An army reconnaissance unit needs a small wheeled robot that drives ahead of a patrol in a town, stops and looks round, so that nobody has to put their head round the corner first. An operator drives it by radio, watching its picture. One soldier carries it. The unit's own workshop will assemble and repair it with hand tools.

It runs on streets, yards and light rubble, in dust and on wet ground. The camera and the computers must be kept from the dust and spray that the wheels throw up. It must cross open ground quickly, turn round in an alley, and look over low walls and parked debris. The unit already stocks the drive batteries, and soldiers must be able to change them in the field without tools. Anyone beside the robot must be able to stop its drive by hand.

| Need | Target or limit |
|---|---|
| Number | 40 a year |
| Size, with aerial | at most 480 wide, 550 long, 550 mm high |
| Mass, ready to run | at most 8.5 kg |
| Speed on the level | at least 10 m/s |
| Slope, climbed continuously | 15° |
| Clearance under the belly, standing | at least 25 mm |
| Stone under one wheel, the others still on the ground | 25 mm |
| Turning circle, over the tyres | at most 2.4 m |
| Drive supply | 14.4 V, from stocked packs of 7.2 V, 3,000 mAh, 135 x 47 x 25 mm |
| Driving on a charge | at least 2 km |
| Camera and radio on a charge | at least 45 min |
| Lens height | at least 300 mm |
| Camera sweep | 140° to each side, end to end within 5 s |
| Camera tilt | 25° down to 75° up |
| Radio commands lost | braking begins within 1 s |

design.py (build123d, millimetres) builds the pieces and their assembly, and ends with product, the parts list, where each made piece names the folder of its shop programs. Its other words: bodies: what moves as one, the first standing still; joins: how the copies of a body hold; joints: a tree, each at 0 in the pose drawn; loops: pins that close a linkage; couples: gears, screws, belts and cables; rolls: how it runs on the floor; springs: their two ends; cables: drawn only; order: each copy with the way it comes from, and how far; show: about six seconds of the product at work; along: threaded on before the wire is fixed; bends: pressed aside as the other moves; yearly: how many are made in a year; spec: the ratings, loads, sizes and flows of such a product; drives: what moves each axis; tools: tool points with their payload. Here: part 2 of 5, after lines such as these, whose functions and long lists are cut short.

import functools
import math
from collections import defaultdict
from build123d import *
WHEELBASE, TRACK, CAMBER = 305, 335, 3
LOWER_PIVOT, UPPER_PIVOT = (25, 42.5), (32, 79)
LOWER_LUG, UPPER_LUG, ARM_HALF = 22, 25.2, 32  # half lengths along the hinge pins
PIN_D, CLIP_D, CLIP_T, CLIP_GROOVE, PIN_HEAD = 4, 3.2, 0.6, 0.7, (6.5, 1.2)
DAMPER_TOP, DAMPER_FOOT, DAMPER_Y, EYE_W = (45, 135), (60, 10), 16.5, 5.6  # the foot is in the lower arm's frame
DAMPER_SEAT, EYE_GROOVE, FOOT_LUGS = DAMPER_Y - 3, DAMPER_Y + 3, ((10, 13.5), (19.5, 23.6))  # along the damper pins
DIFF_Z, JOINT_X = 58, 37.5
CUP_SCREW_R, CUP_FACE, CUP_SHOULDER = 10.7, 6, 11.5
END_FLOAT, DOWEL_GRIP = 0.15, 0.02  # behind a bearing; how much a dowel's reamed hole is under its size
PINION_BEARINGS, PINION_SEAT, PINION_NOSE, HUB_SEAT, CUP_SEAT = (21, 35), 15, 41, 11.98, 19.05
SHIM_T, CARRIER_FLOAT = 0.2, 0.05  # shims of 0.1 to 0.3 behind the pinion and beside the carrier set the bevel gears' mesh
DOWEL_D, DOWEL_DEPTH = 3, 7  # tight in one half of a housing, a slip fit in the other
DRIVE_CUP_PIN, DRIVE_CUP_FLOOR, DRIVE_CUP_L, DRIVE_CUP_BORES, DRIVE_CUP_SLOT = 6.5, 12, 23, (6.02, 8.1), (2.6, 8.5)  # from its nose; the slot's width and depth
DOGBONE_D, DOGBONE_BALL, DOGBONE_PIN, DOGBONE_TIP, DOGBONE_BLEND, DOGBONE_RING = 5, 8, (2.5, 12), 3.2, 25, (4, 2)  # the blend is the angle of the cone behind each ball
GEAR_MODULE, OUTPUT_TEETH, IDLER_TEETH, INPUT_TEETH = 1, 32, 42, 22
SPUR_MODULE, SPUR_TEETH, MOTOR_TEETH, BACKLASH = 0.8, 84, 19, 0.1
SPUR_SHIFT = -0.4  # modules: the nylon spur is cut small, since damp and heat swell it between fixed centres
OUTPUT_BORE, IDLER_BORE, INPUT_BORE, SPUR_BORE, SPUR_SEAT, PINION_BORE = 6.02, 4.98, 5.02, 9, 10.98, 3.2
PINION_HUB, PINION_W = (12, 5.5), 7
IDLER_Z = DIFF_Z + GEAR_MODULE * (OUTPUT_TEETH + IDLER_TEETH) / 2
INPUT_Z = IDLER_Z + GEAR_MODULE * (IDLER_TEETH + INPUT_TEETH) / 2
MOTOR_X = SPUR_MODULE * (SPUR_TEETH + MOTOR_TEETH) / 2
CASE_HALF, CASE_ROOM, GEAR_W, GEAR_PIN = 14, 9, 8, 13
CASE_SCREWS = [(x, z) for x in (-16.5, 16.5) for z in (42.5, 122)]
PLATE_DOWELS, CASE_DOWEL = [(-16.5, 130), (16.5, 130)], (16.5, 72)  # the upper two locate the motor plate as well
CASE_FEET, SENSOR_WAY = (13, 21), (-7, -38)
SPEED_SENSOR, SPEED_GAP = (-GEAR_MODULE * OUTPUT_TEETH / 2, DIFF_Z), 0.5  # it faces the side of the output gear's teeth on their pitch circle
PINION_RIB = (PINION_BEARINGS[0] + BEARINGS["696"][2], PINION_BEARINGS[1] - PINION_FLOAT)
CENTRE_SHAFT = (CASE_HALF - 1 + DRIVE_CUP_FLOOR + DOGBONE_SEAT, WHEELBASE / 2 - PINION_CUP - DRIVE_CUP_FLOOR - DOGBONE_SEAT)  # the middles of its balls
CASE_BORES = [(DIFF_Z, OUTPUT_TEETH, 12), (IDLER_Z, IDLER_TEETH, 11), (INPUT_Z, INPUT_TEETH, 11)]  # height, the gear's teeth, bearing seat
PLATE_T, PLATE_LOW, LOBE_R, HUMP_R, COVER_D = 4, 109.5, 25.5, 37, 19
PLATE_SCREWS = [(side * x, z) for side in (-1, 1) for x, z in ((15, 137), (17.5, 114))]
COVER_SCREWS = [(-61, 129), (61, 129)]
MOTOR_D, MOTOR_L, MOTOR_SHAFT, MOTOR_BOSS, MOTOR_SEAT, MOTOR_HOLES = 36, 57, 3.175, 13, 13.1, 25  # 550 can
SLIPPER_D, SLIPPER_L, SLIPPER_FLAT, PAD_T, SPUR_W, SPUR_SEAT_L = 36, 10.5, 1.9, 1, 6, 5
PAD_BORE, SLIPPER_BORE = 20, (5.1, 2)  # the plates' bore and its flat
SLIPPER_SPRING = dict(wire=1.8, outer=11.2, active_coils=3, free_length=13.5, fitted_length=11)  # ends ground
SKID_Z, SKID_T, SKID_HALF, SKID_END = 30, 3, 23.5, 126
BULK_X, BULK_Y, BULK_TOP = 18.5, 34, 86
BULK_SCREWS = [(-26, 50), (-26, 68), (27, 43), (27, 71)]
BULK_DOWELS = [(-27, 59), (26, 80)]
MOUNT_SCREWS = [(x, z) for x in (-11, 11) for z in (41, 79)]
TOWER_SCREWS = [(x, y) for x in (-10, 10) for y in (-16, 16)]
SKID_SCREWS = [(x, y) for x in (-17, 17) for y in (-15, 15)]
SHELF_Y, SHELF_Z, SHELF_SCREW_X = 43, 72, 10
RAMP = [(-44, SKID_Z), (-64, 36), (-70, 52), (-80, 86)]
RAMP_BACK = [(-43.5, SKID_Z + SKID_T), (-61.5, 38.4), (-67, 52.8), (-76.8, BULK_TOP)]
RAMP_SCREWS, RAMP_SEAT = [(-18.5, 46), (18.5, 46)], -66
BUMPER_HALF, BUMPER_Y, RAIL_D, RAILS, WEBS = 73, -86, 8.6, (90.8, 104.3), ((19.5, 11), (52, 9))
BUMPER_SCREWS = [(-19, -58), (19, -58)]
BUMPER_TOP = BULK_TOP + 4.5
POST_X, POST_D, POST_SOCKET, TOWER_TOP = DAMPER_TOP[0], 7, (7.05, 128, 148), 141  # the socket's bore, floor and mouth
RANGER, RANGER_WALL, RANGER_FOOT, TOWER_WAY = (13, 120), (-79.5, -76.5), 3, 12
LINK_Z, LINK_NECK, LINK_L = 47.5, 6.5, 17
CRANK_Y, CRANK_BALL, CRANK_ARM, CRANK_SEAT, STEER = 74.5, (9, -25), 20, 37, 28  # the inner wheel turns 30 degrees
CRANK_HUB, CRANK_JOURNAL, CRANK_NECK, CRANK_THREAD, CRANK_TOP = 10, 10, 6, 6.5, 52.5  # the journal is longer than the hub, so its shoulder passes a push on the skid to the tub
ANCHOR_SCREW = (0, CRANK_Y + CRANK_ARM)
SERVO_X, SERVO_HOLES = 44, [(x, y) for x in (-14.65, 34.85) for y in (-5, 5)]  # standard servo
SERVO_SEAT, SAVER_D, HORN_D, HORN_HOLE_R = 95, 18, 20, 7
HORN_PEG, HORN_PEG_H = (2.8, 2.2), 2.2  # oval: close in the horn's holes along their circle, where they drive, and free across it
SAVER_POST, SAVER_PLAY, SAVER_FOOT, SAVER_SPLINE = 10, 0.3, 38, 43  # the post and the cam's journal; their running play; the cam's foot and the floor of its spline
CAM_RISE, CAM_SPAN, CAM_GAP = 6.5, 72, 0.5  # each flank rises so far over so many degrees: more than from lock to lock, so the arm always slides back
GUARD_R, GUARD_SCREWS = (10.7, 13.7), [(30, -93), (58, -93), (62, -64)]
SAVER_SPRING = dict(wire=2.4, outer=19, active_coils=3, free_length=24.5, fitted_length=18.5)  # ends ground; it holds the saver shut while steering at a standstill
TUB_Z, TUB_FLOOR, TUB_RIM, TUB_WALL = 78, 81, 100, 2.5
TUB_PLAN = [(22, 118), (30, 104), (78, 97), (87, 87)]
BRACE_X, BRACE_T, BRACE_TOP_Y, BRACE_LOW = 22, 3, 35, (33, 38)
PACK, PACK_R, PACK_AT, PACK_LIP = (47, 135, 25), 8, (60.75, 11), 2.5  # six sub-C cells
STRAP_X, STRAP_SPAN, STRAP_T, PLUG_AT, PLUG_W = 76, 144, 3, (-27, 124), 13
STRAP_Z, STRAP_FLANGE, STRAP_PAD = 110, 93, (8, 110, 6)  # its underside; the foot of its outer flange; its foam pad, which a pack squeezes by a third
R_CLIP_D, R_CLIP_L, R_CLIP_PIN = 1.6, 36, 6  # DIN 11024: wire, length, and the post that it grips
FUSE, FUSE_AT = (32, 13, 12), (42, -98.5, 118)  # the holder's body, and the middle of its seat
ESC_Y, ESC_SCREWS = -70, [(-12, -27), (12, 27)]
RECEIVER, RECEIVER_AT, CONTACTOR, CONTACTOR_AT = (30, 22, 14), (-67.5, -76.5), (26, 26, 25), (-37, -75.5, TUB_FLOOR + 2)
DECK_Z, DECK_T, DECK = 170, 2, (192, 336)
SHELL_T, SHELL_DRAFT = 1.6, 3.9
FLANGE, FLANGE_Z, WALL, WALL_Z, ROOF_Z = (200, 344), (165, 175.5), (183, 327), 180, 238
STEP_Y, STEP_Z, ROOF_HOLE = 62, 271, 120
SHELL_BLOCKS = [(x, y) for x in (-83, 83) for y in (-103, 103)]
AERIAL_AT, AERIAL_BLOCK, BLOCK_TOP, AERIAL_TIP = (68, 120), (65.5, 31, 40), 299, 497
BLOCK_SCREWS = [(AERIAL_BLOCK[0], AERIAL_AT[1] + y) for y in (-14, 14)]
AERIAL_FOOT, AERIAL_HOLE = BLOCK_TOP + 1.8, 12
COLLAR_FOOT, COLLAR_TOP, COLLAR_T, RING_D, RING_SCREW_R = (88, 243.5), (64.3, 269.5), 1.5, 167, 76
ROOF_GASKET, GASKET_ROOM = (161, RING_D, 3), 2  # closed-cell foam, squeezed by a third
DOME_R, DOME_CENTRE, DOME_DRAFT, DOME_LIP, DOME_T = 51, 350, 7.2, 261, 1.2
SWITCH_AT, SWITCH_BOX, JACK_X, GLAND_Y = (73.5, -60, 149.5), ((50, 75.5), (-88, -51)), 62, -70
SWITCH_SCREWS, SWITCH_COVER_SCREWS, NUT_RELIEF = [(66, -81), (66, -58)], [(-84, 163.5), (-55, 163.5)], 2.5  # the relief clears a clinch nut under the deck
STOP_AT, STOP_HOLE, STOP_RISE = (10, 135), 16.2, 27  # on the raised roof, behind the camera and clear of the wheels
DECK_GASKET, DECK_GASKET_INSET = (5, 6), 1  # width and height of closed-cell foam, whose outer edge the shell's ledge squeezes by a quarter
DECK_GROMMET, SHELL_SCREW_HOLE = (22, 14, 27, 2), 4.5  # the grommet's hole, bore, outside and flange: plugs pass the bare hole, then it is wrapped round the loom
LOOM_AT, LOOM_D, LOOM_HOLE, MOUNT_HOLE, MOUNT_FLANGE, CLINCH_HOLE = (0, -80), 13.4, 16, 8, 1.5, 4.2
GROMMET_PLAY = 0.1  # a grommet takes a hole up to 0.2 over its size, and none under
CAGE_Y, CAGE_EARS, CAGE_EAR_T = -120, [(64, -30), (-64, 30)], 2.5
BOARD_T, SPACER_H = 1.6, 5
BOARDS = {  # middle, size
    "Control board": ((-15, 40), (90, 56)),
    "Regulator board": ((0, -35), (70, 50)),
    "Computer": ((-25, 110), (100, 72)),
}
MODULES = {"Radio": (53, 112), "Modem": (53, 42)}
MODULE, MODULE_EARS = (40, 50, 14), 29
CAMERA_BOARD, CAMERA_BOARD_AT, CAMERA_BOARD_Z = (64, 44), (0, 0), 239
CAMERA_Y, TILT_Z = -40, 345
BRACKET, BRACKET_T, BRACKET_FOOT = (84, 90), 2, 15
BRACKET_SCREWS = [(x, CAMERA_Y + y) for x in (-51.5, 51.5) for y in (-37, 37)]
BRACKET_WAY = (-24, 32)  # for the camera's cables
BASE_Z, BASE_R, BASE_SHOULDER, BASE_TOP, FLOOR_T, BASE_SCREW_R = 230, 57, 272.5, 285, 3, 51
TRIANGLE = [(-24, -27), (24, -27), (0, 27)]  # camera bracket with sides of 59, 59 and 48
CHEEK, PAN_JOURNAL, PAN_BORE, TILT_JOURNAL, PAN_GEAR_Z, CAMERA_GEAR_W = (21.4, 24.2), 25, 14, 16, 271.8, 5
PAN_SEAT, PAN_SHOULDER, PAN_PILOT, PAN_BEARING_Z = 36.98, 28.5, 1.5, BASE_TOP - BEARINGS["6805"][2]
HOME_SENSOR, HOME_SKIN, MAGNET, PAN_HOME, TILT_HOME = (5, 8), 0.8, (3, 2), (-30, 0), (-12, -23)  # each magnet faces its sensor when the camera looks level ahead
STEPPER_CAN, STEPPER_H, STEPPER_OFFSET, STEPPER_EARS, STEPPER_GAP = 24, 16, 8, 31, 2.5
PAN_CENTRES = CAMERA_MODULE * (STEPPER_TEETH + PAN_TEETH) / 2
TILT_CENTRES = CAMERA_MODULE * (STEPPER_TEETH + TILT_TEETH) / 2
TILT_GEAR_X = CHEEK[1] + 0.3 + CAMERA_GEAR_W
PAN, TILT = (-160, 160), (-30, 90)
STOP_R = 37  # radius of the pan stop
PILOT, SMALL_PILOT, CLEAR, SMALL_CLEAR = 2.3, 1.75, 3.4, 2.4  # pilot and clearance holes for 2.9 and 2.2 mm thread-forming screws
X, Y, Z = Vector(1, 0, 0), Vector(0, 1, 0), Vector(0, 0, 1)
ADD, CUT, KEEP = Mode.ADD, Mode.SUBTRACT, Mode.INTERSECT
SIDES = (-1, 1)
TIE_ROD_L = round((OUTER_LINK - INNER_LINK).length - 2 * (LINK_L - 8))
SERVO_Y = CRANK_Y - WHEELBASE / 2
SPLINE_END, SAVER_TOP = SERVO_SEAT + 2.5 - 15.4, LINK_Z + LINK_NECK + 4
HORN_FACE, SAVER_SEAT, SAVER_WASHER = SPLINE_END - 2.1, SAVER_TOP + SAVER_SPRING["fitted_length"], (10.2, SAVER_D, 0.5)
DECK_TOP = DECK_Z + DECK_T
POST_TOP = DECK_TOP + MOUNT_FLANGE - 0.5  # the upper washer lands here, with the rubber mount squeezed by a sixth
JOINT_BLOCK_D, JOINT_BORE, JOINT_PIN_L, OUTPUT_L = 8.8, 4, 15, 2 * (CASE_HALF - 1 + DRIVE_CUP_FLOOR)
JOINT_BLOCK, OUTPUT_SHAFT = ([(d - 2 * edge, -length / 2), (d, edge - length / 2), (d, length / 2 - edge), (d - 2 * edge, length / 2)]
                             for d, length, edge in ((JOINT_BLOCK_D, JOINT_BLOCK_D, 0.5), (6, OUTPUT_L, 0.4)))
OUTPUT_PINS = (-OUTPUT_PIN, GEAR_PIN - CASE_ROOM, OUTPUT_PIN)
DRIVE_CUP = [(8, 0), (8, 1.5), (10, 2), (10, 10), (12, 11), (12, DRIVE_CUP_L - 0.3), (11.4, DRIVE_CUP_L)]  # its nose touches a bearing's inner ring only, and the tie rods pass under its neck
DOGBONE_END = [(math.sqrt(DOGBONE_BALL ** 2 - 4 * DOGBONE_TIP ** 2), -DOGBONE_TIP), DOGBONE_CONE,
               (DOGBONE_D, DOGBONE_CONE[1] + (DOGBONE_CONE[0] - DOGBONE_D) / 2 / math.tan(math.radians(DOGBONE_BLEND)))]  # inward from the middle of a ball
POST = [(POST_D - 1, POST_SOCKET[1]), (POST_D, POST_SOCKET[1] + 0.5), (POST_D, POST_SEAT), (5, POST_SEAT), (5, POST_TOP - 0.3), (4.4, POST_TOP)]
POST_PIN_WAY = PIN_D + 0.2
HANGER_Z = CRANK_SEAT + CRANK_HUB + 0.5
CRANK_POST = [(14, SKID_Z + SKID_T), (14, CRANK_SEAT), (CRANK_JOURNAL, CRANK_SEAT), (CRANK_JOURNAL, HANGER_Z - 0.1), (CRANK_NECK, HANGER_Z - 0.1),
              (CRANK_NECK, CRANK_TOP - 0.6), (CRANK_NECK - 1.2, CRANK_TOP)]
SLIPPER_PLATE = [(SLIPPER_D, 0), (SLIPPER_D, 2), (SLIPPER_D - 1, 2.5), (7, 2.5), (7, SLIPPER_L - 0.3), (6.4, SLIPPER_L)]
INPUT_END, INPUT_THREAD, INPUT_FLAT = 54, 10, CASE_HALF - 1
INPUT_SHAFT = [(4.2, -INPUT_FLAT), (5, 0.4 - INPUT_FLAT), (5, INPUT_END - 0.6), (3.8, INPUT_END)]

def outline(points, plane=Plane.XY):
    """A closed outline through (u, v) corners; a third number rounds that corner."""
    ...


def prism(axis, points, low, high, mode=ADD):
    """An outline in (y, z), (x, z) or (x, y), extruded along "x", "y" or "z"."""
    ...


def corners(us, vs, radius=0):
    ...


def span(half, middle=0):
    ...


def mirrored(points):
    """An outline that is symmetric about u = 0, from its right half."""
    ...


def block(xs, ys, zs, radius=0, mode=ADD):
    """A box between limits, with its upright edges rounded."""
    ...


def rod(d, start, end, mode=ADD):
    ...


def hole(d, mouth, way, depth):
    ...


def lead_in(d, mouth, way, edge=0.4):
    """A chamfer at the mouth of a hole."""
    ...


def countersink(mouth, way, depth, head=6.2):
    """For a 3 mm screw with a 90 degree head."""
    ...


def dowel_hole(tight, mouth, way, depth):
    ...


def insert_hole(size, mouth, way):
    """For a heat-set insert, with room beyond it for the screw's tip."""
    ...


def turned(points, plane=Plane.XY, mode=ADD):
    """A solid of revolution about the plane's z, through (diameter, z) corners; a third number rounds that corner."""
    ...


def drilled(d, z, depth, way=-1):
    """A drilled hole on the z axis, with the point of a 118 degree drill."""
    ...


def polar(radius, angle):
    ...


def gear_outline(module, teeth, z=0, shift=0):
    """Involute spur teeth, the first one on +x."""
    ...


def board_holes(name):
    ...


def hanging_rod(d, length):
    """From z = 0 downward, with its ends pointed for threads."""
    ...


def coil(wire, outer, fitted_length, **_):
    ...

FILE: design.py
# ================================================================ Axle modules

def bulkhead(side):
    """One half of the housing round a differential; screw heads lie in the half at -x"""
    bottom = SKID_Z + SKID_T
    (lx, lz), (ux, uz) = LOWER_PIVOT, UPPER_PIVOT
    with BuildPart() as half:
        prism("x", corners(span(BULK_Y), (bottom, BULK_TOP), 3), 0, BULK_X)
        prism("y", [(15, bottom), (lx + 5.5, bottom, 1.5), (lx + 5.5, lz + 5.5, 5), (15, lz + 5.5)], -LOWER_LUG, LOWER_LUG)
        prism("y", [(15, uz - 8), (ux + 4.6, uz - 4, 4), (ux + 4.6, uz + 4, 4), (15, BULK_TOP)], -UPPER_LUG, UPPER_LUG)
        block((0, BRACE_X), (BULK_Y - 1, SHELF_Y + 7), (SHELF_Z - 6, TUB_Z))
        prism("y", [(0, DIFF_Z - 11.5), (11.5, DIFF_Z - 11.5, 11), (11.5, SHELF_Z), (0, SHELF_Z)], BULK_Y - 1, PINION_NOSE)
        floor = CUP_SHOULDER + 5 + CARRIER_FLOAT
        turned([(41, 0), (41, CUP_SHOULDER - 0.3), (19.65, CUP_SHOULDER - 0.3), (CUP_SEAT, CUP_SHOULDER), (CUP_SEAT, floor), (17, floor), (17, BULK_X)], Plane((0, 0, DIFF_Z), Y, X), CUT)
        rod(17, (0, 12, DIFF_Z), (0, PINION_BEARINGS[0], DIFF_Z), CUT)
        rod(13, (0, 12, DIFF_Z), (0, PINION_NOSE, DIFF_Z), CUT)
        for shoulder, mouth in zip(PINION_RIB, (PINION_BEARINGS[0], PINION_NOSE)):  # each seat is open away from the rib
            rod(PINION_SEAT, (0, shoulder, DIFF_Z), (0, mouth, DIFF_Z), CUT)
        for y, z in BULK_DOWELS:
            dowel_hole(side > 0, (0, y, z), X, DOWEL_DEPTH)
        for x, z in (LOWER_PIVOT, UPPER_PIVOT):
            hole(PIN_D + 0.2, (x, -ARM_HALF, z), Y, 2 * ARM_HALF)
        for y, z in BULK_SCREWS:
            hole(PILOT if side > 0 else CLEAR, (0, y, z), X, 12)
            if side < 0:
                hole(6.2, (6, y, z), X, 35)
        for x, z in MOUNT_SCREWS[2:]:
            hole(PILOT, (x, -BULK_Y, z), Y, 10.5)
        for x, y in TOWER_SCREWS[2:]:
            hole(PILOT, (x, y, BULK_TOP), -Z, 10)
        for x, y in SKID_SCREWS[2:]:
            hole(PILOT, (x, y, bottom), Z, 10)
        hole(PILOT, (SHELF_SCREW_X, SHELF_Y, TUB_Z), -Z, 11)
        hole(PILOT, (BRACE_X, SHELF_Y, SHELF_Z), -X, 7.5)
        if side < 0:
            mirror(about=Plane.YZ, mode=Mode.REPLACE)
    return half.part


def make_bulkhead_right():
    return bulkhead(1)


def make_bulkhead_left():
    return bulkhead(-1)


def make_damper_tower():
    """Each deck post stands in a deep socket, where the dampers' pin locks it."""
    (x, z), (bore, floor, mouth) = DAMPER_TOP, POST_SOCKET
    with BuildPart() as tower:
        prism("y", mirrored([(17, BULK_TOP), (19, 98, 8), (x + 5, z - 12, 6), (x + 5, TOWER_TOP, 2), (33, TOWER_TOP), (28, TOWER_TOP + 3, 3)]), -4, 4)
        block(span(17), span(21), (BULK_TOP, BULK_TOP + 4), 4)
        prism("x", [(-20, BULK_TOP + 4), (20, BULK_TOP + 4), (4, 132), (-4, 132)], -2, 2)
        for side in SIDES:
            rod(9, (side * x, -DAMPER_SEAT, z), (side * x, DAMPER_SEAT, z))
            rod(13, (side * POST_X, 0, floor - 3), (side * POST_X, 0, mouth))
            hole(bore, (side * POST_X, 0, mouth), -Z, mouth - floor)
            hole(TOWER_WAY, (side * RANGER[0], -4, RANGER[1]), Y, 8)  # for a ranger's lead
            hole(PIN_D + 0.2, (side * x, -DAMPER_SEAT, z), Y, 2 * DAMPER_SEAT)
        for x, y in TOWER_SCREWS:
            hole(CLEAR, (x, y, BULK_TOP), Z, 4)
    return tower.part


def make_body_post():
    with BuildPart() as post:
        turned(POST)
        drilled(2.5, POST_TOP, 10)
        hole(3, (0, 0, POST_TOP), -Z, 8.5)
        hole(POST_PIN_WAY, (0, -POST_D, DAMPER_TOP[1]), Y, 2 * POST_D)
    return post.part


def make_skid_plate():
    top = SKID_Z + SKID_T
    with BuildPart() as skid:
        ramp = [(*RAMP[0], 20), (*RAMP[1], 6), (*RAMP[2], 30), RAMP[3]]
        prism("x", [(SKID_END, SKID_Z), *ramp, *reversed(RAMP_BACK), (SKID_END, top)], -SKID_HALF, SKID_HALF)
        ear = WHEELBASE / 2 - BRACE_LOW[0]
        for side in SIDES:  # ears for the braces
            prism("x", [(ear - 12, top), (ear + 5, top), (ear + 5, BRACE_LOW[1] + 4, 3), (ear - 5, BRACE_LOW[1] + 4, 3)], *sorted((side * (BRACE_X - 8), side * BRACE_X)))
            hole(PILOT, (side * BRACE_X, ear, BRACE_LOW[1]), X * -side, 8)
        for x, z in RAMP_SCREWS:
            rod(9.5, (x, RAMP_SEAT - 3, z), (x, RAMP_SEAT + 4, z))
            hole(6.4, (x, RAMP_SEAT, z), -Y, 10)
            hole(CLEAR, (x, RAMP_SEAT, z), Y, 4)
        for x, y in (*SKID_SCREWS, ANCHOR_SCREW):
            countersink((x, y, SKID_Z), Z, SKID_T)
        countersink((0, CRANK_Y, SKID_Z), Z, SKID_T, 6.72)  # ISO 10642 M3
    return skid.part


def make_bumper_mount():
    with BuildPart() as mount:
        block(span(BULK_X - 1), (-BULK_Y - 4, -BULK_Y), (36, BULK_TOP + 0.5))
        prism("z", mirrored([(BULK_X - 1, -BULK_Y - 2), (SKID_HALF, -48), (SKID_HALF, -73, 2)]), BULK_TOP - 3.5, BULK_TOP + 0.5)
        prism("x", [(-BULK_Y - 2, 39), (-58, 41), (-70, BULK_TOP - 2), (-BULK_Y - 2, BULK_TOP - 2)], -2.5, 2.5)
        block(span(SKID_HALF), (RAMP_SEAT + 4, RAMP_SEAT + 14), (44.5, 51), 1)
        for x, z in RAMP_SCREWS:
            rod(8, (x, RAMP_SEAT + 4, z), (x, RAMP_SEAT + 14, z))
            hole(PILOT, (x, RAMP_SEAT + 4, z), Y, 10)
        for x, z in MOUNT_SCREWS:
            hole(CLEAR, (x, -BULK_Y, z), -Y, 4)
            hole(6.4, (x, -BULK_Y - 4, z), -Y, 45)
        for x, y in BUMPER_SCREWS:
            rod(8, (x, y, BULK_TOP - 10), (x, y, BULK_TOP))
            hole(PILOT, (x, y, BULK_TOP + 0.5), -Z, 11)
    return mount.part


def make_bumper():
    seat = BULK_TOP + 0.5
    sweep_back = lambda x: BUMPER_Y + 16 * (x / BUMPER_HALF) ** 2
    with BuildPart() as bumper:
        for z in RAILS:
            with BuildLine(mode=Mode.PRIVATE) as rail:
                ThreePointArc(*[(x, sweep_back(x), z) for x in (-BUMPER_HALF, 0, BUMPER_HALF)])
            with BuildSketch(Plane(rail.line @ 0, Z, rail.line % 0)):
                RectangleRounded(RAIL_D, RAIL_D, 3.2)
            sweep(path=rail.line)
        for side in SIDES:
            for x, width in WEBS:
                block(span(width / 2, side * x), span(3, sweep_back(x)), RAILS, 2.5)
        prism("z", mirrored([(25, BUMPER_Y + 2), (30, -66, 5), (30, -48, 4)]), seat, BUMPER_TOP)
        for side in SIDES:  # carrying eyes
            prism("x", [(sweep_back(27), seat + 2), (sweep_back(27), RAILS[1] + 2), (-62, 115.5, 4), (-50, 113, 4), (-50, seat + 2)], *span(2.5, side * 27))
            hole(5, (side * 20, -59, 108), X * side, 12)
        for x, y in BUMPER_SCREWS:
            hole(CLEAR, (x, y, seat), Z, 4)
    return bumper.part


def make_ranger_bracket():
    """Holds both rangers over the bumper's top rail, with nothing in their beams"""
    (x, z), (front, back), top = RANGER, RANGER_WALL, BUMPER_TOP + RANGER_FOOT
    with BuildPart() as bracket:
        block(span(SKID_HALF), (front, BUMPER_SCREWS[0][1] + 5), (BUMPER_TOP, top), 1)
        prism("y", mirrored([(SKID_HALF, top), (SKID_HALF, z + 11, 10)]), front, back)
        prism("x", [(back, top), (back + 20, top), (back, z + 8)], -1.5, 1.5)
        for side in SIDES:
            hole(16.2, (side * x, front, z), Y, back - front)
        for at in BUMPER_SCREWS:
            hole(CLEAR, (*at, BUMPER_TOP), Z, RANGER_FOOT)
    return bracket.part


# ================================================================ Steering

def crank_plate():
    """About the pivot, in the axle's directions; the ball links stand on its upper face"""
    (x, y), top = CRANK_BALL, LINK_Z - LINK_NECK
    prism("z", mirrored([(x + 5, y - 4, 4), (x + 3, y + 5, 4), (8, -4, 10), (6.5, CRANK_ARM + 6, 5)]), CRANK_SEAT + 0.2, top)
    for side in SIDES:
        hole(3.2, (side * x, y, top), -Z, 5)
    rod(CRANK_JOURNAL + 4, (0, 0, CRANK_SEAT + 0.2), (0, 0, CRANK_SEAT + 0.2 + CRANK_HUB))
    hole(CRANK_JOURNAL + 0.25, (0, 0, CRANK_SEAT), Z, CRANK_HUB + 1)


def make_crank_post():
    with BuildPart() as post:
        turned(CRANK_POST)
        drilled(2.5, CRANK_POST[0][1], CRANK_THREAD + 2, 1)
        hole(3, (0, 0, CRANK_POST[0][1]), Z, CRANK_THREAD)
    return post.part


def make_bellcrank():
    with BuildPart() as crank:
        crank_plate()
        hole(3.2, (0, CRANK_ARM, LINK_Z), -Z, 12)
    return crank.part


def make_toe_link_anchor():
    with BuildPart() as anchor:
        crank_plate()
        rod(7.5, (0, CRANK_ARM, SKID_Z + SKID_T), (0, CRANK_ARM, 44))
        hole(PILOT, (0, CRANK_ARM, SKID_Z + SKID_T), Z, 11)
    return anchor.part


def make_tie_rod():
    return hanging_rod(4, TIE_ROD_L)


def servo_spline(play=0):
    """The 25-tooth spline of standard servos, 5.9 across."""
    return [polar((5.9, 5.3)[k % 2] / 2 + play, k * 360 / 50) for k in range(50)]


@functools.cache
def cam_lobes():
    """Two opposite V lobes, whose flanks are screw faces rising from the height of the links; they are cut to a ring in each piece."""
    with BuildPart() as lobes:
        for middle in (90, 270):
            for rise in (0, 0.25, 0.5, 0.75, 0.99):
                half = CAM_SPAN * (1 - rise)
                add(outline([polar(3, middle - half), polar(16, middle - half), polar(30, middle), polar(16, middle + half), polar(3, middle + half)], Plane.XY.offset(LINK_Z + CAM_RISE * rise)))
            loft()
    return lobes.part


def saver_spline(play=0):
    """Six square teeth."""
    return [polar(radius + play, 60 * k + side * (half + 13 * play)) for k in range(6) for side, radius, half in ((-1, 3.7, 17), (-1, 4.9, 13), (1, 4.9, 13), (1, 3.7, 17))]


HORN_HOLES = [polar(HORN_HOLE_R, angle) for angle in range(45, 360, 90)]


def make_saver_hub():
    """Its pegs stand in the servo's horn, and its spline in the cam"""
    flange = SAVER_SEAT + SAVER_WASHER[2]
    with BuildPart() as hub:
        turned([(SAVER_POST, LINK_Z + 0.2), (SAVER_POST, flange), (HORN_D, flange), (HORN_D, HORN_FACE)])
        prism("z", saver_spline(), SAVER_SPLINE, LINK_Z + 0.2)
        with BuildSketch(Plane.XY.offset(HORN_FACE)):
            with PolarLocations(HORN_HOLE_R, len(HORN_HOLES), start_angle=45):
                SlotOverall(*HORN_PEG, rotation=90)
        extrude(amount=HORN_PEG_H)
        hole(3.2, (0, 0, SAVER_SPLINE), Z, HORN_FACE - SAVER_SPLINE)
    return hub.part


def make_saver_cam():
    lobes = cam_lobes()
    with BuildPart() as cam:
        add(lobes)
        rod(SAVER_D, (0, 0, LINK_Z), (0, 0, LINK_Z + CAM_RISE - 0.3), KEEP)
        hole(SAVER_POST + SAVER_PLAY, (0, 0, LINK_Z), Z, CAM_RISE)
        turned([(SAVER_POST - 1, SAVER_FOOT), (SAVER_POST, SAVER_FOOT + 0.5), (SAVER_POST, SAVER_SPLINE - 1), (SAVER_D, SAVER_SPLINE - 1), (SAVER_D, LINK_Z)])
        prism("z", saver_spline(0.1), SAVER_SPLINE, LINK_Z, CUT)
        hole(3.2, (0, 0, SAVER_FOOT), Z, SAVER_SPLINE - SAVER_FOOT)
        hole(6.2, (0, 0, SAVER_FOOT), Z, 3)
    return cam.part


def make_saver_arm():
    """The spring holds it down on the cam until a blow forces it up the flanks. Its ball hangs level with the cam"""
    lobes = cam_lobes()
    with BuildPart() as arm:
        turned([(SAVER_D, LINK_Z + CAM_GAP), (SAVER_D, SAVER_TOP), (13.6, SAVER_TOP), (13.6, SAVER_TOP + 3.5), (12.6, SAVER_TOP + 4)])
        prism("z", mirrored([(SAVER_D / 2 - 0.2, 0), (6.5, CRANK_ARM + 6, 5)]), LINK_Z + LINK_NECK, SAVER_TOP)
        add(lobes, mode=CUT)
        hole(SAVER_POST + SAVER_PLAY, (0, 0, LINK_Z), Z, SAVER_TOP + 4 - LINK_Z)
        hole(3.2, (0, CRANK_ARM, SAVER_TOP), -Z, 4)
    return arm.part


def make_saver_guard():
    """Hangs from the tub ahead of the saver and under it, and carries its lower end"""
    (inner, outer), floor, flange = GUARD_R, SAVER_SPLINE - 1.3, TUB_Z - 3
    with BuildPart() as guard:
        turned([(2 * outer - 6, SAVER_FOOT), (2 * outer, SAVER_FOOT + 3), (2 * outer, flange)])
        for x, y in GUARD_SCREWS[:2]:  # a rib beside each front screw
            way = Vector(x - SERVO_X, y - SERVO_Y).normalized()
            extrude(outline([(outer - 1, floor), (outer + 3, flange), (outer - 1, flange)], Plane((0, 0, 0), way, way.cross(Z))), 1.5, both=True)
        block(span(outer), (-1, outer), (floor, flange), mode=CUT)
        prism("z", [(-19, -20, 5), (19, -20, 5), (23, 19, 5), (12.5, 19, 4), (12.5, -1), (-19, -1, 3)], flange, TUB_Z)
        hole(2 * inner, (0, 0, floor), Z, TUB_Z - floor)
        hole(SAVER_POST + SAVER_PLAY, (0, 0, SAVER_FOOT), Z, floor - SAVER_FOOT)
        for x, y in GUARD_SCREWS:
            hole(CLEAR, (x - SERVO_X, y - SERVO_Y, flange), Z, 3)
    return guard.part


def make_saver_spring():
    return coil(**SAVER_SPRING)


# ================================================================ Gearbox and motors

def gear_case(side):
    """The front (-1) or rear (1) half, parted at y = 0"""
    ys = lambda a, b: sorted((side * a, side * b))
    with BuildPart() as case:
        prism("y", corners(span(20.5), (DIFF_Z - 20.5, INPUT_Z + 16), 5), *ys(0, CASE_HALF))
        rod(IDLER_TEETH * GEAR_MODULE + 9, (0, 0, IDLER_Z), (0, side * CASE_HALF, IDLER_Z))
        block(span(CASE_FEET[0] + 4), (side * (CASE_HALF - 1), side * (CASE_FEET[1] + 4)), (TUB_FLOOR, TUB_FLOOR + 7.5), 0.9)
        for z, teeth, seat in CASE_BORES:
            room = GEAR_MODULE * (teeth + 2) + 1.6
            turned([(room, 0), (room, CASE_ROOM), (seat + 0.6, CASE_ROOM), (seat, CASE_ROOM + 0.3), (seat, CASE_ROOM + 4 + END_FLOAT), (seat - 2, CASE_ROOM + 4 + END_FLOAT), (seat - 2, CASE_HALF)],
                   Plane((0, 0, z), Z, Y * side), CUT)
        for x, z in CASE_SCREWS:
            hole(CLEAR if side < 0 else PILOT, (x, 0, z), Y * side, CASE_HALF if side < 0 else 9.5)
        for x, z in (*PLATE_DOWELS, CASE_DOWEL):
            dowel_hole(side > 0, (x, 0, z), Y * side, CASE_HALF if side > 0 else DOWEL_DEPTH)
        for x in span(CASE_FEET[0]):
            hole(PILOT, (x, side * CASE_FEET[1], TUB_FLOOR), Z, 7.5)
        if side > 0:
            for x, z in PLATE_SCREWS:
                hole(PILOT, (x, CASE_HALF, z), -Y, 10)
        else:
            hole(6.2, (SPEED_SENSOR[0], -CASE_HALF, SPEED_SENSOR[1]), Y, 6)
    return case.part


def make_gear_case_front():
    return gear_case(-1)


def make_gear_case_rear():
    return gear_case(1)


def gear_blank(teeth):
    """A gearbox gear between its two bearings; the noses touch the inner rings only."""
    tip, length = GEAR_MODULE * (teeth + 2), 2 * CASE_ROOM
    return [(7, 0), (7, 1), (tip, 1), (tip, 1 + GEAR_W), (12, 1 + GEAR_W, 1), (12, length - 1), (7.5, length - 1), (7.5, length)]


def case_gear(teeth, bore, pinned=True):
    with BuildPart() as gear:
        turned([(min(d, 16), *rest) for d, *rest in gear_blank(teeth)])
        extrude(gear_outline(GEAR_MODULE, teeth, 1), GEAR_W, dir=Z)
        Hole(bore / 2)
        if pinned:
            hole(2, (-7, 0, GEAR_PIN), X, 14)
    return gear.part


def make_output_gear():
    return case_gear(OUTPUT_TEETH, OUTPUT_BORE)


def make_idler_gear():
    return case_gear(IDLER_TEETH, IDLER_BORE, pinned=False)


def make_input_gear():
    return case_gear(INPUT_TEETH, INPUT_BORE)


def make_output_shaft():
    with BuildPart() as shaft:
        turned(OUTPUT_SHAFT)
        for z in OUTPUT_PINS:
            hole(2, (-4, 0, z), X, 8)
    return shaft.part


def make_input_shaft():
    with BuildPart() as shaft:
        turned(INPUT_SHAFT)
        hole(2, (-4, 0, GEAR_PIN - CASE_ROOM), X, 8)
        block((SLIPPER_FLAT, 4), span(4), (INPUT_FLAT, INPUT_END), mode=CUT)  # drives the slipper plates
    return shaft.part


def make_slipper_plate():
    with BuildPart() as plate:
        turned(SLIPPER_PLATE)
        with BuildSketch():
            Circle(SLIPPER_BORE[0] / 2)
            with Locations((SLIPPER_BORE[1], 0)):
                Rectangle(2, 6, align=(Align.MIN, Align.CENTER), mode=CUT)
        extrude(amount=SLIPPER_L, mode=CUT)
    return plate.part


def make_slipper_pad():
    with BuildPart() as pad:
        rod(SLIPPER_D - 1, (0, 0, 0), (0, 0, PAD_T))
        Hole(PAD_BORE / 2)
    return pad.part


def make_slipper_spring():
    return coil(**SLIPPER_SPRING)


def make_spur_gear():
    with BuildPart() as spur:
        extrude(gear_outline(SPUR_MODULE, SPUR_TEETH, shift=SPUR_SHIFT), SPUR_W, dir=Z)
        Hole(SPUR_BORE / 2)
        hole(SPUR_SEAT, (0, 0, SPUR_W), -Z, SPUR_SEAT_L)
        lead_in(SPUR_SEAT, (0, 0, SPUR_W), -Z, 0.3)
    return spur.part


def make_motor_pinion():
    with BuildPart() as pinion:
        rod(PINION_HUB[0], (0, 0, 0), (0, 0, PINION_HUB[1]))
        extrude(gear_outline(SPUR_MODULE, MOTOR_TEETH, PINION_HUB[1]), PINION_W, dir=Z)
        Hole(PINION_BORE / 2)
        hole(3, (0, 0, PINION_HUB[1] / 2), X, 7)
    return pinion.part


def drive_outline(inset=0):
    """Round the spur and both pinions, about the input shaft."""
    with BuildSketch() as sketch:
        add(outline([(-MOTOR_X - LOBE_R + inset, PLATE_LOW - INPUT_Z + inset, 8 - inset), (MOTOR_X + LOBE_R - inset, PLATE_LOW - INPUT_Z + inset, 8 - inset),
                     (MOTOR_X + LOBE_R - inset, LOBE_R - inset, 24 - inset), (-MOTOR_X - LOBE_R + inset, LOBE_R - inset, 24 - inset)]))
        Circle(HUMP_R - inset)
        fillet([v for v in sketch.vertices() if abs(math.hypot(v.X, v.Y) - HUMP_R + inset) < 0.01], 6 + inset)
    return sketch.sketch


MOTOR_SCREWS = [(sx * MOTOR_X, sy * MOTOR_HOLES / 2) for sx in SIDES for sy in SIDES]


def make_motor_plate():
    with BuildPart() as plate:
        extrude(drive_outline(), PLATE_T, dir=Z)
        Hole(5)
        with Locations((-MOTOR_X, 0), (MOTOR_X, 0)):
            Hole(MOTOR_SEAT / 2)
        with Locations(*MOTOR_SCREWS, *[(x, z - INPUT_Z) for x, z in PLATE_SCREWS]):
            Hole(CLEAR / 2)
        with Locations(*[(x, z - INPUT_Z) for x, z in COVER_SCREWS]):
            Hole(1.5)
        for x, z in PLATE_DOWELS:
            dowel_hole(False, (x, z - INPUT_Z, 0), Z, PLATE_T)
    return plate.part


def make_gear_cover():
    with BuildPart() as cover:
        extrude(drive_outline(), COVER_D, dir=Z)
        fillet(cover.faces().sort_by(Axis.Z)[-1].edges(), 2.5)
        turned([(22, COVER_D), (19, COVER_D + 19, 3)])
        extrude(drive_outline(1.8), COVER_D - 1.8, dir=Z, mode=CUT)
        turned([(18.4, COVER_D - 2), (15.6, COVER_D + 17.4)], mode=CUT)
        for x, z in COVER_SCREWS:
            rod(8, (x, z - INPUT_Z, 0), (x, z - INPUT_Z, COVER_D - 1.8))
            hole(CLEAR, (x, z - INPUT_Z, 0), Z, 4)
            hole(6, (x, z - INPUT_Z, 4), Z, COVER_D)
    return cover.part


def make_centre_shaft():
    """A dogbone: each ball's pin swings and slides in the slot of a drive cup, so the chassis may flex"""
    near, far = CENTRE_SHAFT
    with BuildPart() as shaft:
        with BuildSketch(Plane.YZ):
            with BuildLine():
                lower, upper = ([(d / 2, middle + inward * z) for d, z in DOGBONE_END] for middle, inward in ((near, 1), (far, -1)))
                Polyline(lower[0], (0, near - DOGBONE_TIP), (0, far + DOGBONE_TIP), upper[0])
                Polyline(*lower[1:], *upper[:0:-1])
                for end, middle in ((lower, near), (upper, far)):
                    ThreePointArc(end[0], (DOGBONE_BALL / 2, middle), end[1])
            make_face()
        revolve(axis=Axis.Z)
        for z in CENTRE_SHAFT:
            hole(DOGBONE_PIN[0] - DOWEL_GRIP, (-DOGBONE_BALL, 0, z), X, 2 * DOGBONE_BALL)
    return shaft.part

def make_drive_cup():
    (shaft, ball), (width, depth) = DRIVE_CUP_BORES, DRIVE_CUP_SLOT
    with BuildPart() as cup:
        turned(DRIVE_CUP)
        Hole(shaft / 2)
        hole(ball, (0, 0, DRIVE_CUP_L), -Z, DRIVE_CUP_L - DRIVE_CUP_FLOOR)
        lead_in(shaft, (0, 0, 0), Z, 0.3)
        lead_in(ball, (0, 0, DRIVE_CUP_L), -Z)
        block(span(7), span(width / 2), (DRIVE_CUP_L - depth, DRIVE_CUP_L), mode=CUT)
        hole(2, (-7, 0, DRIVE_CUP_PIN), X, 14)
    return cup.part


# ================================================================ Tub

STRAP_POST, STRAP_LEG = span(STRAP_SPAN / 2, PACK_AT[1])
STRAP_TOP = STRAP_Z + STRAP_T


def cradle(size, x, y, seat):
    """A tray with two barbed walls, on a stalk; a fuse holder or the contactor snaps in between them"""
    length, width, height = size
    inner, shoulder = width / 2 + 0.2, seat + height + 0.2
    block(span(8, x), span(2.5, y), (TUB_FLOOR, seat))
    block(span(length / 2 + 1.8, x), span(inner + 1.5, y), (seat - 2, seat + 2), 1)
    block(span(length / 2 + 0.25, x), span(inner, y), (seat, seat + 2), mode=CUT)
    wall = [(inner, seat), (inner + 1.5, seat), (inner + 1.5, shoulder + 2.2), (inner + 0.3, shoulder + 2.2), (inner - 0.8, shoulder + 0.3), (inner - 0.8, shoulder), (inner, shoulder)]
    for side in SIDES:
        prism("x", [(y + side * u, z) for u, z in wall], *span(6, x))


def clip_peg(x, y, foot, face, way):
    """Reaches from its foot through a plate; an R-clip through it lies on the plate's far face."""
    turned([(R_CLIP_PIN, foot), (R_CLIP_PIN, face + way * 4.4), (R_CLIP_PIN - 1.2, face + way * 5)], Plane((x, y, 0)))
    hole(2, (x, y - 4, face + way), Y, 8)


def crank_hanger(y):
    """Carries the top of a crank post, and lets the centre shaft through"""
    prism("y", mirrored([(10.5, HANGER_Z, 3), (20, TUB_Z)]), *span(3, y))
    rod(12, (0, y, HANGER_Z), (0, y, DIFF_Z))
    prism("y", corners(span(7.5), (DIFF_Z - 4.8, DIFF_Z + 8), 3), *span(7, y), CUT)
    hole(CRANK_NECK + 0.15, (0, y, HANGER_Z), Z, DIFF_Z - HANGER_Z)
    lead_in(CRANK_NECK + 0.15, (0, y, HANGER_Z), Z, 0.6)


def make_chassis_tub():
    quarter = [(x, y, 5) for x, y in TUB_PLAN]
    plan = mirrored([*[(x, -y, r) for x, y, r in quarter], *reversed(quarter)])
    (width, length, _), (bay_x, bay_y) = PACK, PACK_AT
    with BuildPart() as tub:
        prism("z", plan, TUB_Z, TUB_RIM)
        offset(amount=-TUB_WALL, openings=tub.faces().sort_by(Axis.Z)[-1])
        prism("z", plan, TUB_Z, TUB_FLOOR)
        for side in SIDES:  # battery bays and ribs for the braces
            block(span(width / 2 + 2.5, side * bay_x), span(length / 2 + 2.5, bay_y), (TUB_FLOOR, TUB_RIM), 2.5)
            block((side * (BRACE_X - 8), side * BRACE_X), span(5, BRACE_TOP_Y), (SHELF_Z - 4, TUB_Z))
            block((side * (BRACE_X - 8), side * BRACE_X), span(5, -BRACE_TOP_Y), (SHELF_Z - 4, TUB_Z))
            cradle(FUSE, side * FUSE_AT[0], *FUSE_AT[1:])
            crank_hanger(side * SERVO_Y)
            block(span(7.5, side * STRAP_X), span(3.5, STRAP_POST), (TUB_FLOOR, STRAP_Z), 3)
            clip_peg(side * STRAP_X, STRAP_POST, STRAP_Z, STRAP_TOP, 1)
        cradle(CONTACTOR, *CONTACTOR_AT)
        for side in SIDES:
            prism("y", corners(span(width / 2 + 0.25, side * bay_x), (TUB_FLOOR, TUB_RIM + 16), PACK_R), *span(length / 2 + 0.25, bay_y), CUT)
            block((side * bay_x, side * 90), span(length / 2 + 0.25, bay_y), (TUB_FLOOR + PACK_LIP, TUB_RIM), mode=CUT)  # the pack slides out over a lip
            block((side * (bay_x - 12), side * 90), (bay_y + length / 2, bay_y + length / 2 + 17.5), (TUB_FLOOR + 8, TUB_RIM), mode=CUT)  # and its leads over a low wall
            block(span(7.8, side * STRAP_X), (bay_y + length / 2 + 0.25, STRAP_LEG + 3.5), (TUB_FLOOR, TUB_RIM), mode=CUT)
            hole(R_CLIP_PIN + 0.5, (side * STRAP_X, STRAP_LEG, TUB_Z), Z, 3)
            for y in (-33, 0, 33):
                block(span(15, side * bay_x), span(10, bay_y + y), (TUB_Z, TUB_FLOOR), 5, CUT)  # cooling
            for end in SIDES:
                hole(PILOT, (side * BRACE_X, end * BRACE_TOP_Y, SHELF_Z), X * -side, 8)
                hole(CLEAR, (side * SHELF_SCREW_X, end * (WHEELBASE / 2 - SHELF_Y), TUB_Z), Z, 3)
                hole(CLEAR, (side * CASE_FEET[0], end * CASE_FEET[1], TUB_Z), Z, 3)
        block(span(22.5), span(CASE_HALF + 3), (TUB_Z, TUB_FLOOR), mode=CUT)
        block(span(4), span(OUTPUT_L / 2 + 5), (TUB_Z, TUB_FLOOR), 2, CUT)  # lets the output shaft through
        for x, y in ESC_SCREWS:
            rod(7, (x, ESC_Y + y, TUB_Z - 5), (x, ESC_Y + y, TUB_Z))
            hole(PILOT, (x, ESC_Y + y, TUB_FLOOR), -Z, 8)
        for xs in ((-19, -10.9), (30.7, 39)):  # the servo stands on two posts
            block([SERVO_X + x for x in xs], span(9, SERVO_Y), (TUB_FLOOR, SERVO_SEAT), 1)
        for x, y in SERVO_HOLES:
            hole(PILOT, (SERVO_X + x, SERVO_Y + y, SERVO_SEAT), -Z, 9)
        for at in GUARD_SCREWS:
            rod(7, (*at, TUB_FLOOR), (*at, TUB_Z + 11))
            hole(PILOT, (*at, TUB_Z), Z, 11)
        hole(2 * GUARD_R[0], (SERVO_X, SERVO_Y, TUB_Z), Z, 3)
        hole(8, (SERVO_X, SERVO_Y + CRANK_ARM, TUB_Z), Z, 25)  # for the drag link's screw
        hole(13, (*SENSOR_WAY, TUB_Z), Z, 3)  # for the speed sensor's lead and plug
    return tub.part


BRACE_HOLES = [(end * y, z) for end in SIDES for y, z in ((WHEELBASE / 2 - SHELF_Y, SHELF_Z), (BRACE_TOP_Y, SHELF_Z), BRACE_LOW)]


def make_chassis_brace():
    """Drawn flat: x along the vehicle, y up"""
    end, bottom = WHEELBASE / 2 - SHELF_Y + 5.5, SKID_Z + SKID_T + 0.2
    with BuildPart() as brace:
        prism("z", mirrored([(40, bottom, 3), (48, 56, 8), (end, SHELF_Z - 6, 4), (end, TUB_Z - 0.2, 3)]), 0, BRACE_T)
        for side in SIDES:
            prism("z", [(side * 4, 42, 3), (side * 26, 42, 3), (side * 36, 64, 3), (side * 4, 69, 3)], 0, BRACE_T, CUT)
        with Locations(*BRACE_HOLES):
            Hole(CLEAR / 2)
    return brace.part


def diamond(flats, z):
    half = flats / math.sqrt(2)
    return [(half, z, 1.5), (0, z + half, 1.5), (-half, z, 1.5), (0, z - half, 1.5)]


def battery_strap(side):
    """Presses a pack down and fences it in, and carries its plug in an eye. Its rear leg comes away with it, and leaves the way free for the pack's leads."""
    (y, z), fence = PLUG_AT, PACK_AT[0] + PACK[0] / 2 + 0.35 - STRAP_X
    bay = span(PACK[1] / 2, PACK_AT[1])
    with BuildPart() as strap:
        block(span(7.5), span(STRAP_SPAN / 2 + 6, PACK_AT[1]), (STRAP_Z, STRAP_TOP), 5.9)
        prism("y", [(7, STRAP_Z), (fence, STRAP_Z), (fence, STRAP_FLANGE + 1.5), (fence + 1, STRAP_FLANGE), (fence + 2.4, STRAP_FLANGE), (fence + 2.4, STRAP_TOP, 2), (7, STRAP_TOP)], *bay)
        block(span(7.5), span(3.5, STRAP_LEG), (TUB_FLOOR, STRAP_Z), 3)
        clip_peg(0, STRAP_LEG, TUB_FLOOR, TUB_Z, -1)
        prism("y", diamond(PLUG_W + 3.6, z), *span(5, y))
        prism("y", diamond(PLUG_W + 0.2, z), *span(5, y), CUT)
        hole(R_CLIP_PIN + 0.5, (0, STRAP_POST, STRAP_Z), Z, STRAP_T)
        if side < 0:
            mirror(about=Plane.YZ, mode=Mode.REPLACE)
    return strap.part


def make_battery_strap():
    return battery_strap(1)


def make_battery_strap_left():
    return battery_strap(-1)


def make_strap_pad():
    with BuildPart() as pad:
        block(span(STRAP_PAD[0] / 2), span(STRAP_PAD[1] / 2), (0, STRAP_PAD[2]))
    return pad.part


# ================================================================ Deck and shell

POSTS = [(sx * POST_X, sy * WHEELBASE / 2) for sx in SIDES for sy in SIDES]
CAGE_SCREWS = [(x, CAGE_Y + y) for x, y in CAGE_EARS]
MODULE_SCREWS = [(x, y + end * MODULE_EARS) for x, y in MODULES.values() for end in SIDES]
DECK_NUTS = [*[at for name in BOARDS for at in board_holes(name)], *BRACKET_SCREWS, *CAGE_SCREWS, *MODULE_SCREWS]


def make_deck():
    with BuildPart() as deck:
        block(span(DECK[0] / 2), span(DECK[1] / 2), (0, DECK_T), 12)
        for places, d in ((POSTS, MOUNT_HOLE + GROMMET_PLAY), ([LOOM_AT], DECK_GROMMET[0] + GROMMET_PLAY), (SHELL_BLOCKS, SHELL_SCREW_HOLE), (SWITCH_SCREWS, CLEAR), (DECK_NUTS, CLINCH_HOLE)):
            with Locations(*places):
                Hole(d / 2)
    return deck.part


def make_deck_gasket():
    width, height = DECK_GASKET
    with BuildPart() as gasket:
        for inset, radius, mode in ((DECK_GASKET_INSET, 12, ADD), (DECK_GASKET_INSET + width, 12 - width, CUT)):
            block(span(DECK[0] / 2 - inset), span(DECK[1] / 2 - inset), (0, height), radius, mode)
    return gasket.part


def wall_inset(z):
    return (z - WALL_Z) * math.tan(math.radians(SHELL_DRAFT))


@functools.cache
def shell_body(wall, skirt=FLANGE_Z[0]):
    """The shell as a solid, a wall thickness inside its outer face: skirt, sloping ledge, drafted walls and a raised rear."""
    rows = [(FLANGE[0] + 0.07 * (FLANGE_Z[1] - skirt), FLANGE[1] + 0.07 * (FLANGE_Z[1] - skirt), 17, skirt), (*FLANGE, 17, FLANGE_Z[1] - 0.55 * wall), (*WALL, 9, WALL_Z - 0.6 * wall),
            (WALL[0] - 2 * wall_inset(STEP_Z), WALL[1] - 2 * wall_inset(STEP_Z), 7, STEP_Z - wall)]
    with BuildPart() as body:
        for width, length, radius, z in rows:
            with BuildSketch(Plane.XY.offset(z)):
                RectangleRounded(width - 2 * wall, length - 2 * wall, radius - wall)
        loft(ruled=True)
        fillet(body.edges().filter_by_position(Axis.Z, rows[1][3] - 0.01, rows[1][3] + 0.01), 2.6 - wall)
        foot = STEP_Y + 0.8 * wall
        step = [(-FLANGE[1], ROOF_Z - wall), (foot, ROOF_Z - wall, 5 + wall), (foot + 6, STEP_Z - wall), (foot + 6, STEP_Z + 5), (-FLANGE[1], STEP_Z + 5)]
        prism("x", step, -FLANGE[0], FLANGE[0], CUT)
        high = [e for e in body.edges() if e.bounding_box().min.Z > ROOF_Z - wall - 0.1]
        inside = [e for e in high if abs(e.center().X) < 1 and abs(e.center().Y - STEP_Y) < 9 and e.center().Z < STEP_Z - 10]
        fillet([e for e in high if e not in inside], 4 - wall)
    return body.part


RING_SCREWS = [(x, CAMERA_Y + y) for x, y in (polar(RING_SCREW_R, angle) for angle in range(45, 360, 90))]


def make_shell():
    with BuildPart() as shell:
        add(shell_body(0))
        add(shell_body(SHELL_T), mode=CUT)
        hole(ROOF_HOLE, (0, CAMERA_Y, ROOF_Z), -Z, 3)
        for x, y in RING_SCREWS:
            hole(CLEAR, (x, y, ROOF_Z), -Z, 3)
        for x, y in BLOCK_SCREWS:
            hole(CLEAR, (x, y, STEP_Z), -Z, 3)
        hole(AERIAL_HOLE, (*AERIAL_AT, STEP_Z), -Z, 3)
        hole(STOP_HOLE, (*STOP_AT, STEP_Z), -Z, 3)
    return shell.part


def make_shell_block():
    """Bonded inside the wall; its insert takes a screw up through the deck"""
    face = lambda z: WALL[0] / 2 - SHELL_T - wall_inset(z + 0.6) - SHELL_BLOCKS[-1][0] - 0.1
    with BuildPart() as lump:
        prism("y", [(-5, DECK_TOP), (face(WALL_Z), DECK_TOP), (face(WALL_Z), WALL_Z), (face(204), 204), (2, 204), (-5, 184)], -10, 10)
        insert_hole(4, (0, 0, DECK_TOP), Z)
    return lump.part


COLLAR_SLOPE = (COLLAR_FOOT[0] - COLLAR_TOP[0]) / (COLLAR_TOP[1] - COLLAR_FOOT[1])


def collar_d(z, depth=0):
    """The collar's cone at a height, a depth under its outer face."""
    return 2 * (COLLAR_FOOT[0] - (z - COLLAR_FOOT[1]) * COLLAR_SLOPE - depth * math.hypot(1, COLLAR_SLOPE))


def make_collar():
    heights = COLLAR_FOOT[1], COLLAR_TOP[1]
    with BuildPart() as collar:
        turned([(collar_d(z), z) for z in heights])
        turned([(collar_d(z, COLLAR_T), z) for z in heights], mode=CUT)
    return collar.part


def make_collar_ring():
    seat = lambda z: (collar_d(z, COLLAR_T + 0.1), z)
    with BuildPart() as ring:
        rebate = ROOF_GASKET[0] - 0.6
        turned([(rebate, ROOF_Z), (rebate, ROOF_Z + GASKET_ROOM), (RING_D, ROOF_Z + GASKET_ROOM), (RING_D, COLLAR_FOOT[1]), seat(COLLAR_FOOT[1] + 2.4), seat(256)])
        hole(2 * RING_SCREW_R - 8, (0, 0, ROOF_Z), Z, 20)
        for x, y in RING_SCREWS:
            hole(PILOT, (x, y - CAMERA_Y, ROOF_Z), Z, 9)
    return ring.part


def make_roof_gasket():
    return ring(*ROOF_GASKET)


def dome_body(wall, lip=DOME_LIP):
    """The dome as a solid, a wall thickness inside its outer face; its lip lies under the collar."""
    lean = math.radians(DOME_DRAFT)
    radius = DOME_R - wall
    tangent = (radius * math.cos(lean), DOME_CENTRE + radius * math.sin(lean))
    side = lambda z: tangent[0] + (tangent[1] - z) * math.tan(lean)
    flare = lambda z: collar_d(z, COLLAR_T + 0.1 + wall) / 2
    knee = (flare(0) - side(0)) / (COLLAR_SLOPE - math.tan(lean))
    with BuildPart() as body:
        with BuildSketch(Plane.XZ):
            with BuildLine():
                Polyline((0, DOME_CENTRE + radius), (0, lip), (flare(lip), lip), (side(knee), knee), tangent)
                RadiusArc(tangent, (0, DOME_CENTRE + radius), -radius)
            make_face()
        revolve(axis=Axis.Z)
    return body.part


def make_dome():
    outside, inside = dome_body(0), dome_body(DOME_T)
    with BuildPart() as dome:
        add(outside)
        add(inside, mode=CUT)
        rod(collar_d(DOME_LIP, COLLAR_T + 0.45), (0, 0, DOME_LIP), (0, 0, DOME_CENTRE + DOME_R + 1), KEEP)
    return dome.part


def make_aerial_block():
    x, width, length = AERIAL_BLOCK
    with BuildPart() as cap:
        with BuildSketch(Plane.XY.offset(STEP_Z)):
            with Locations((x, AERIAL_AT[1])):
                RectangleRounded(width, length, 4)
        extrude(amount=BLOCK_TOP - STEP_Z, taper=2)
        fillet(cap.faces().sort_by(Axis.Z)[-1].edges(), 2)
        block(span(12, x), span(10, AERIAL_AT[1]), (STEP_Z, BLOCK_TOP - 2.5), 3, CUT)
        hole(6.5, (*AERIAL_AT, BLOCK_TOP), -Z, 3)  # SMA bulkhead socket
        for at in BLOCK_SCREWS:
            hole(PILOT, (*at, STEP_Z), Z, 10)
    return cap.part


def make_switch_box():
    """For the power switch, and the socket that charges the electronics' pack."""
    (x, _, z), (xs, ys) = SWITCH_AT, SWITCH_BOX
    with BuildPart() as box:
        prism("z", [(xs[0], ys[0]), (xs[1], ys[0], 2), (xs[1], ys[1], 2), (xs[0], ys[1])], z - 12, DECK_Z)
        block((xs[0], x), (ys[0] + 2, ys[1] - 2), span(10, z), mode=CUT)
        hole(6.2, SWITCH_AT, X, 2)
        hole(8.2, (JACK_X, ys[0], z), Y, 2)
        hole(7.5, (*BRACKET_SCREWS[2], DECK_Z), -Z, NUT_RELIEF)
        for at in SWITCH_SCREWS:
            hole(PILOT, (*at, DECK_Z), -Z, 9)
        for at in SWITCH_COVER_SCREWS:
            hole(SMALL_PILOT, (xs[0], *at), X, 6)
    return box.part


def make_switch_cover():
    z, ((x, _), ys) = SWITCH_AT[2], SWITCH_BOX
    with BuildPart() as cover:
        block((x - 2, x), ys, (z - 12, DECK_Z - NUT_RELIEF))
        for inset, mode in ((2.2, ADD), (3.5, CUT)):  # its rim stands in the box
            block((x, x + 2), (ys[0] + inset, ys[1] - inset), span(12 - inset, z), mode=mode)
        hole(8.2, (x, GLAND_Y, z), -X, 2)
        for at in SWITCH_COVER_SCREWS:
            hole(SMALL_CLEAR, (x, *at), -X, 2)
    return cover.part


def make_pack_cage():
    width, length, height = PACK
    with BuildPart() as cage:
        block(span(length / 2 + 2.3), span(width / 2 + 2.3), (0, height + 2), 2.5)
        for x, y in CAGE_EARS:
            block(span(5, x), span(4.5, y), (0, CAGE_EAR_T), 2)
            block(span(5, x), (0, y), (0, CAGE_EAR_T))
        block(span(length / 2 + 0.25), span(width / 2 + 0.25), (0, height), mode=CUT)
        for x in (-42, 0, 42):
            block(span(16, x), span(width), (6, height + 2), mode=CUT)
        prism("x", corners(span(7), (-4, 18), 3), *span(length), CUT)  # drops over the pack's lead, at either end
        with Locations(*CAGE_EARS):
            Hole(CLEAR / 2)
    return cage.part


def bare_board(name):
    (x, y), size = BOARDS.get(name, (CAMERA_BOARD_AT, CAMERA_BOARD))
    with BuildPart() as board:
        block(span(size[0] / 2), span(size[1] / 2), (0, BOARD_T))
        with Locations(*[(u - x, v - y) for u, v in board_holes(name)]):
            Hole(1.6)
    return board.part


def make_control_board():
    return bare_board("Control board")


def make_regulator_board():
    return bare_board("Regulator board")


def make_camera_board():
    return bare_board("Camera board")


# ================================================================ Camera


def make_camera_bracket():
    """A hat of sheet over the regulator"""
    half, t = BRACKET[0] / 2, BRACKET_T
    toe = half + BRACKET_FOOT
    outer = [(toe, DECK_TOP + t), (half, DECK_TOP + t, t), (half, BASE_Z, 2 * t)]
    inner = [(toe, DECK_TOP), (half - t, DECK_TOP, 2 * t), (half - t, BASE_Z - t, t)]
    with BuildPart() as bracket:
        prism("y", [*mirrored(outer), *reversed(mirrored(inner))], *span(BRACKET[1] / 2))
        with Locations(*TRIANGLE, *[(x, y - CAMERA_Y) for x, y in BRACKET_SCREWS]):
            Cylinder(CLEAR / 2, 600, mode=CUT)
        hole(LOOM_HOLE + GROMMET_PLAY, (*BRACKET_WAY, BASE_Z), -Z, t)
    return bracket.part


BASE_SCREWS = [polar(BASE_SCREW_R, angle) for angle in (90, 210, 330)]
PAN_MOTOR = Plane((PAN_CENTRES, 0, PAN_GEAR_Z - STEPPER_GAP), Y, Z)
STEPPER_HOLES = [(side * STEPPER_EARS / 2, -STEPPER_OFFSET, 0) for side in SIDES]


def make_camera_floor():
    top = BASE_Z + FLOOR_T
    with BuildPart() as floor:
        rod(2 * BASE_R, (0, 0, BASE_Z), (0, 0, top))
        for x, y in TRIANGLE:
            rod(7, (x, y, top), (x, y, top + 6))
            hole(PILOT, (x, y, BASE_Z), Z, 9)
        for x, y in board_holes("Camera board"):
            rod(6.5, (x, y, top), (x, y, CAMERA_BOARD_Z))
            hole(PILOT, (x, y, CAMERA_BOARD_Z), -Z, CAMERA_BOARD_Z - BASE_Z)
        for x, y in BASE_SCREWS:
            countersink((x, y, BASE_Z), Z, FLOOR_T)
        hole(LOOM_HOLE + 5.6, (*BRACKET_WAY, BASE_Z), Z, FLOOR_T)  # clears the bracket's grommet
    return floor.part


def arc_groove(plane, radius, width, angles, depth):
    """A groove in which a stop peg runs between two angles."""
    with BuildSketch(plane) as groove:
        SlotArc(Edge.make_circle(radius, start_angle=angles[0], end_angle=angles[1]), width)
    extrude(groove.sketch, -depth, mode=CUT)


def home_pocket(face, way):
    """A boss behind a running face, in which a home sensor stops against a thin skin."""
    rod(HOME_SENSOR[0] + 3, face, face + way * 7)
    hole(HOME_SENSOR[0] + 0.15, face + way * HOME_SKIN, way, 7)


def make_camera_base():
    bottom, neck = BASE_Z + FLOOR_T, PAN_GEAR_Z + CAMERA_GEAR_W + 0.2
    with BuildPart() as base:
        turned([(2 * BASE_R, bottom), (2 * BASE_R, BASE_SHOULDER), (86, BASE_TOP)])
        turned([(2 * BASE_R - 4, bottom), (2 * BASE_R - 4, BASE_SHOULDER - 1), (86, BASE_TOP - 3.2)], mode=CUT)
        rod(PAN_SEAT + 6, (0, 0, neck), (0, 0, BASE_TOP))
        turned([(34.5, neck), (34.5, PAN_BEARING_Z), (PAN_SEAT, PAN_BEARING_Z), (PAN_SEAT, BASE_TOP - 0.4), (PAN_SEAT + 0.8, BASE_TOP)], mode=CUT)
        home_pocket(Vector(*PAN_HOME, BASE_TOP), -Z)
        for x, y in BASE_SCREWS:
            rod(9, (x, y, bottom), (x, y, bottom + 14))
            hole(PILOT, (x, y, bottom), Z, 11)
        for ear in STEPPER_HOLES:
            at = PAN_MOTOR.from_local_coords(ear)
            rod(6.5, at, at + Z * 13.4)
            hole(SMALL_PILOT, at, Z, 7)
        rod(9, (PAN_CENTRES, 0, neck + 0.9), (PAN_CENTRES, 0, BASE_TOP - 1))  # keeps the pinion on its shaft
        arc_groove(Plane.XY.offset(BASE_TOP), STOP_R, 3.4, PAN, 1.7)
    return base.part


TILT_MOTOR = Plane((-TILT_GEAR_X - STEPPER_GAP, 0, TILT_Z - TILT_CENTRES), Y, X)
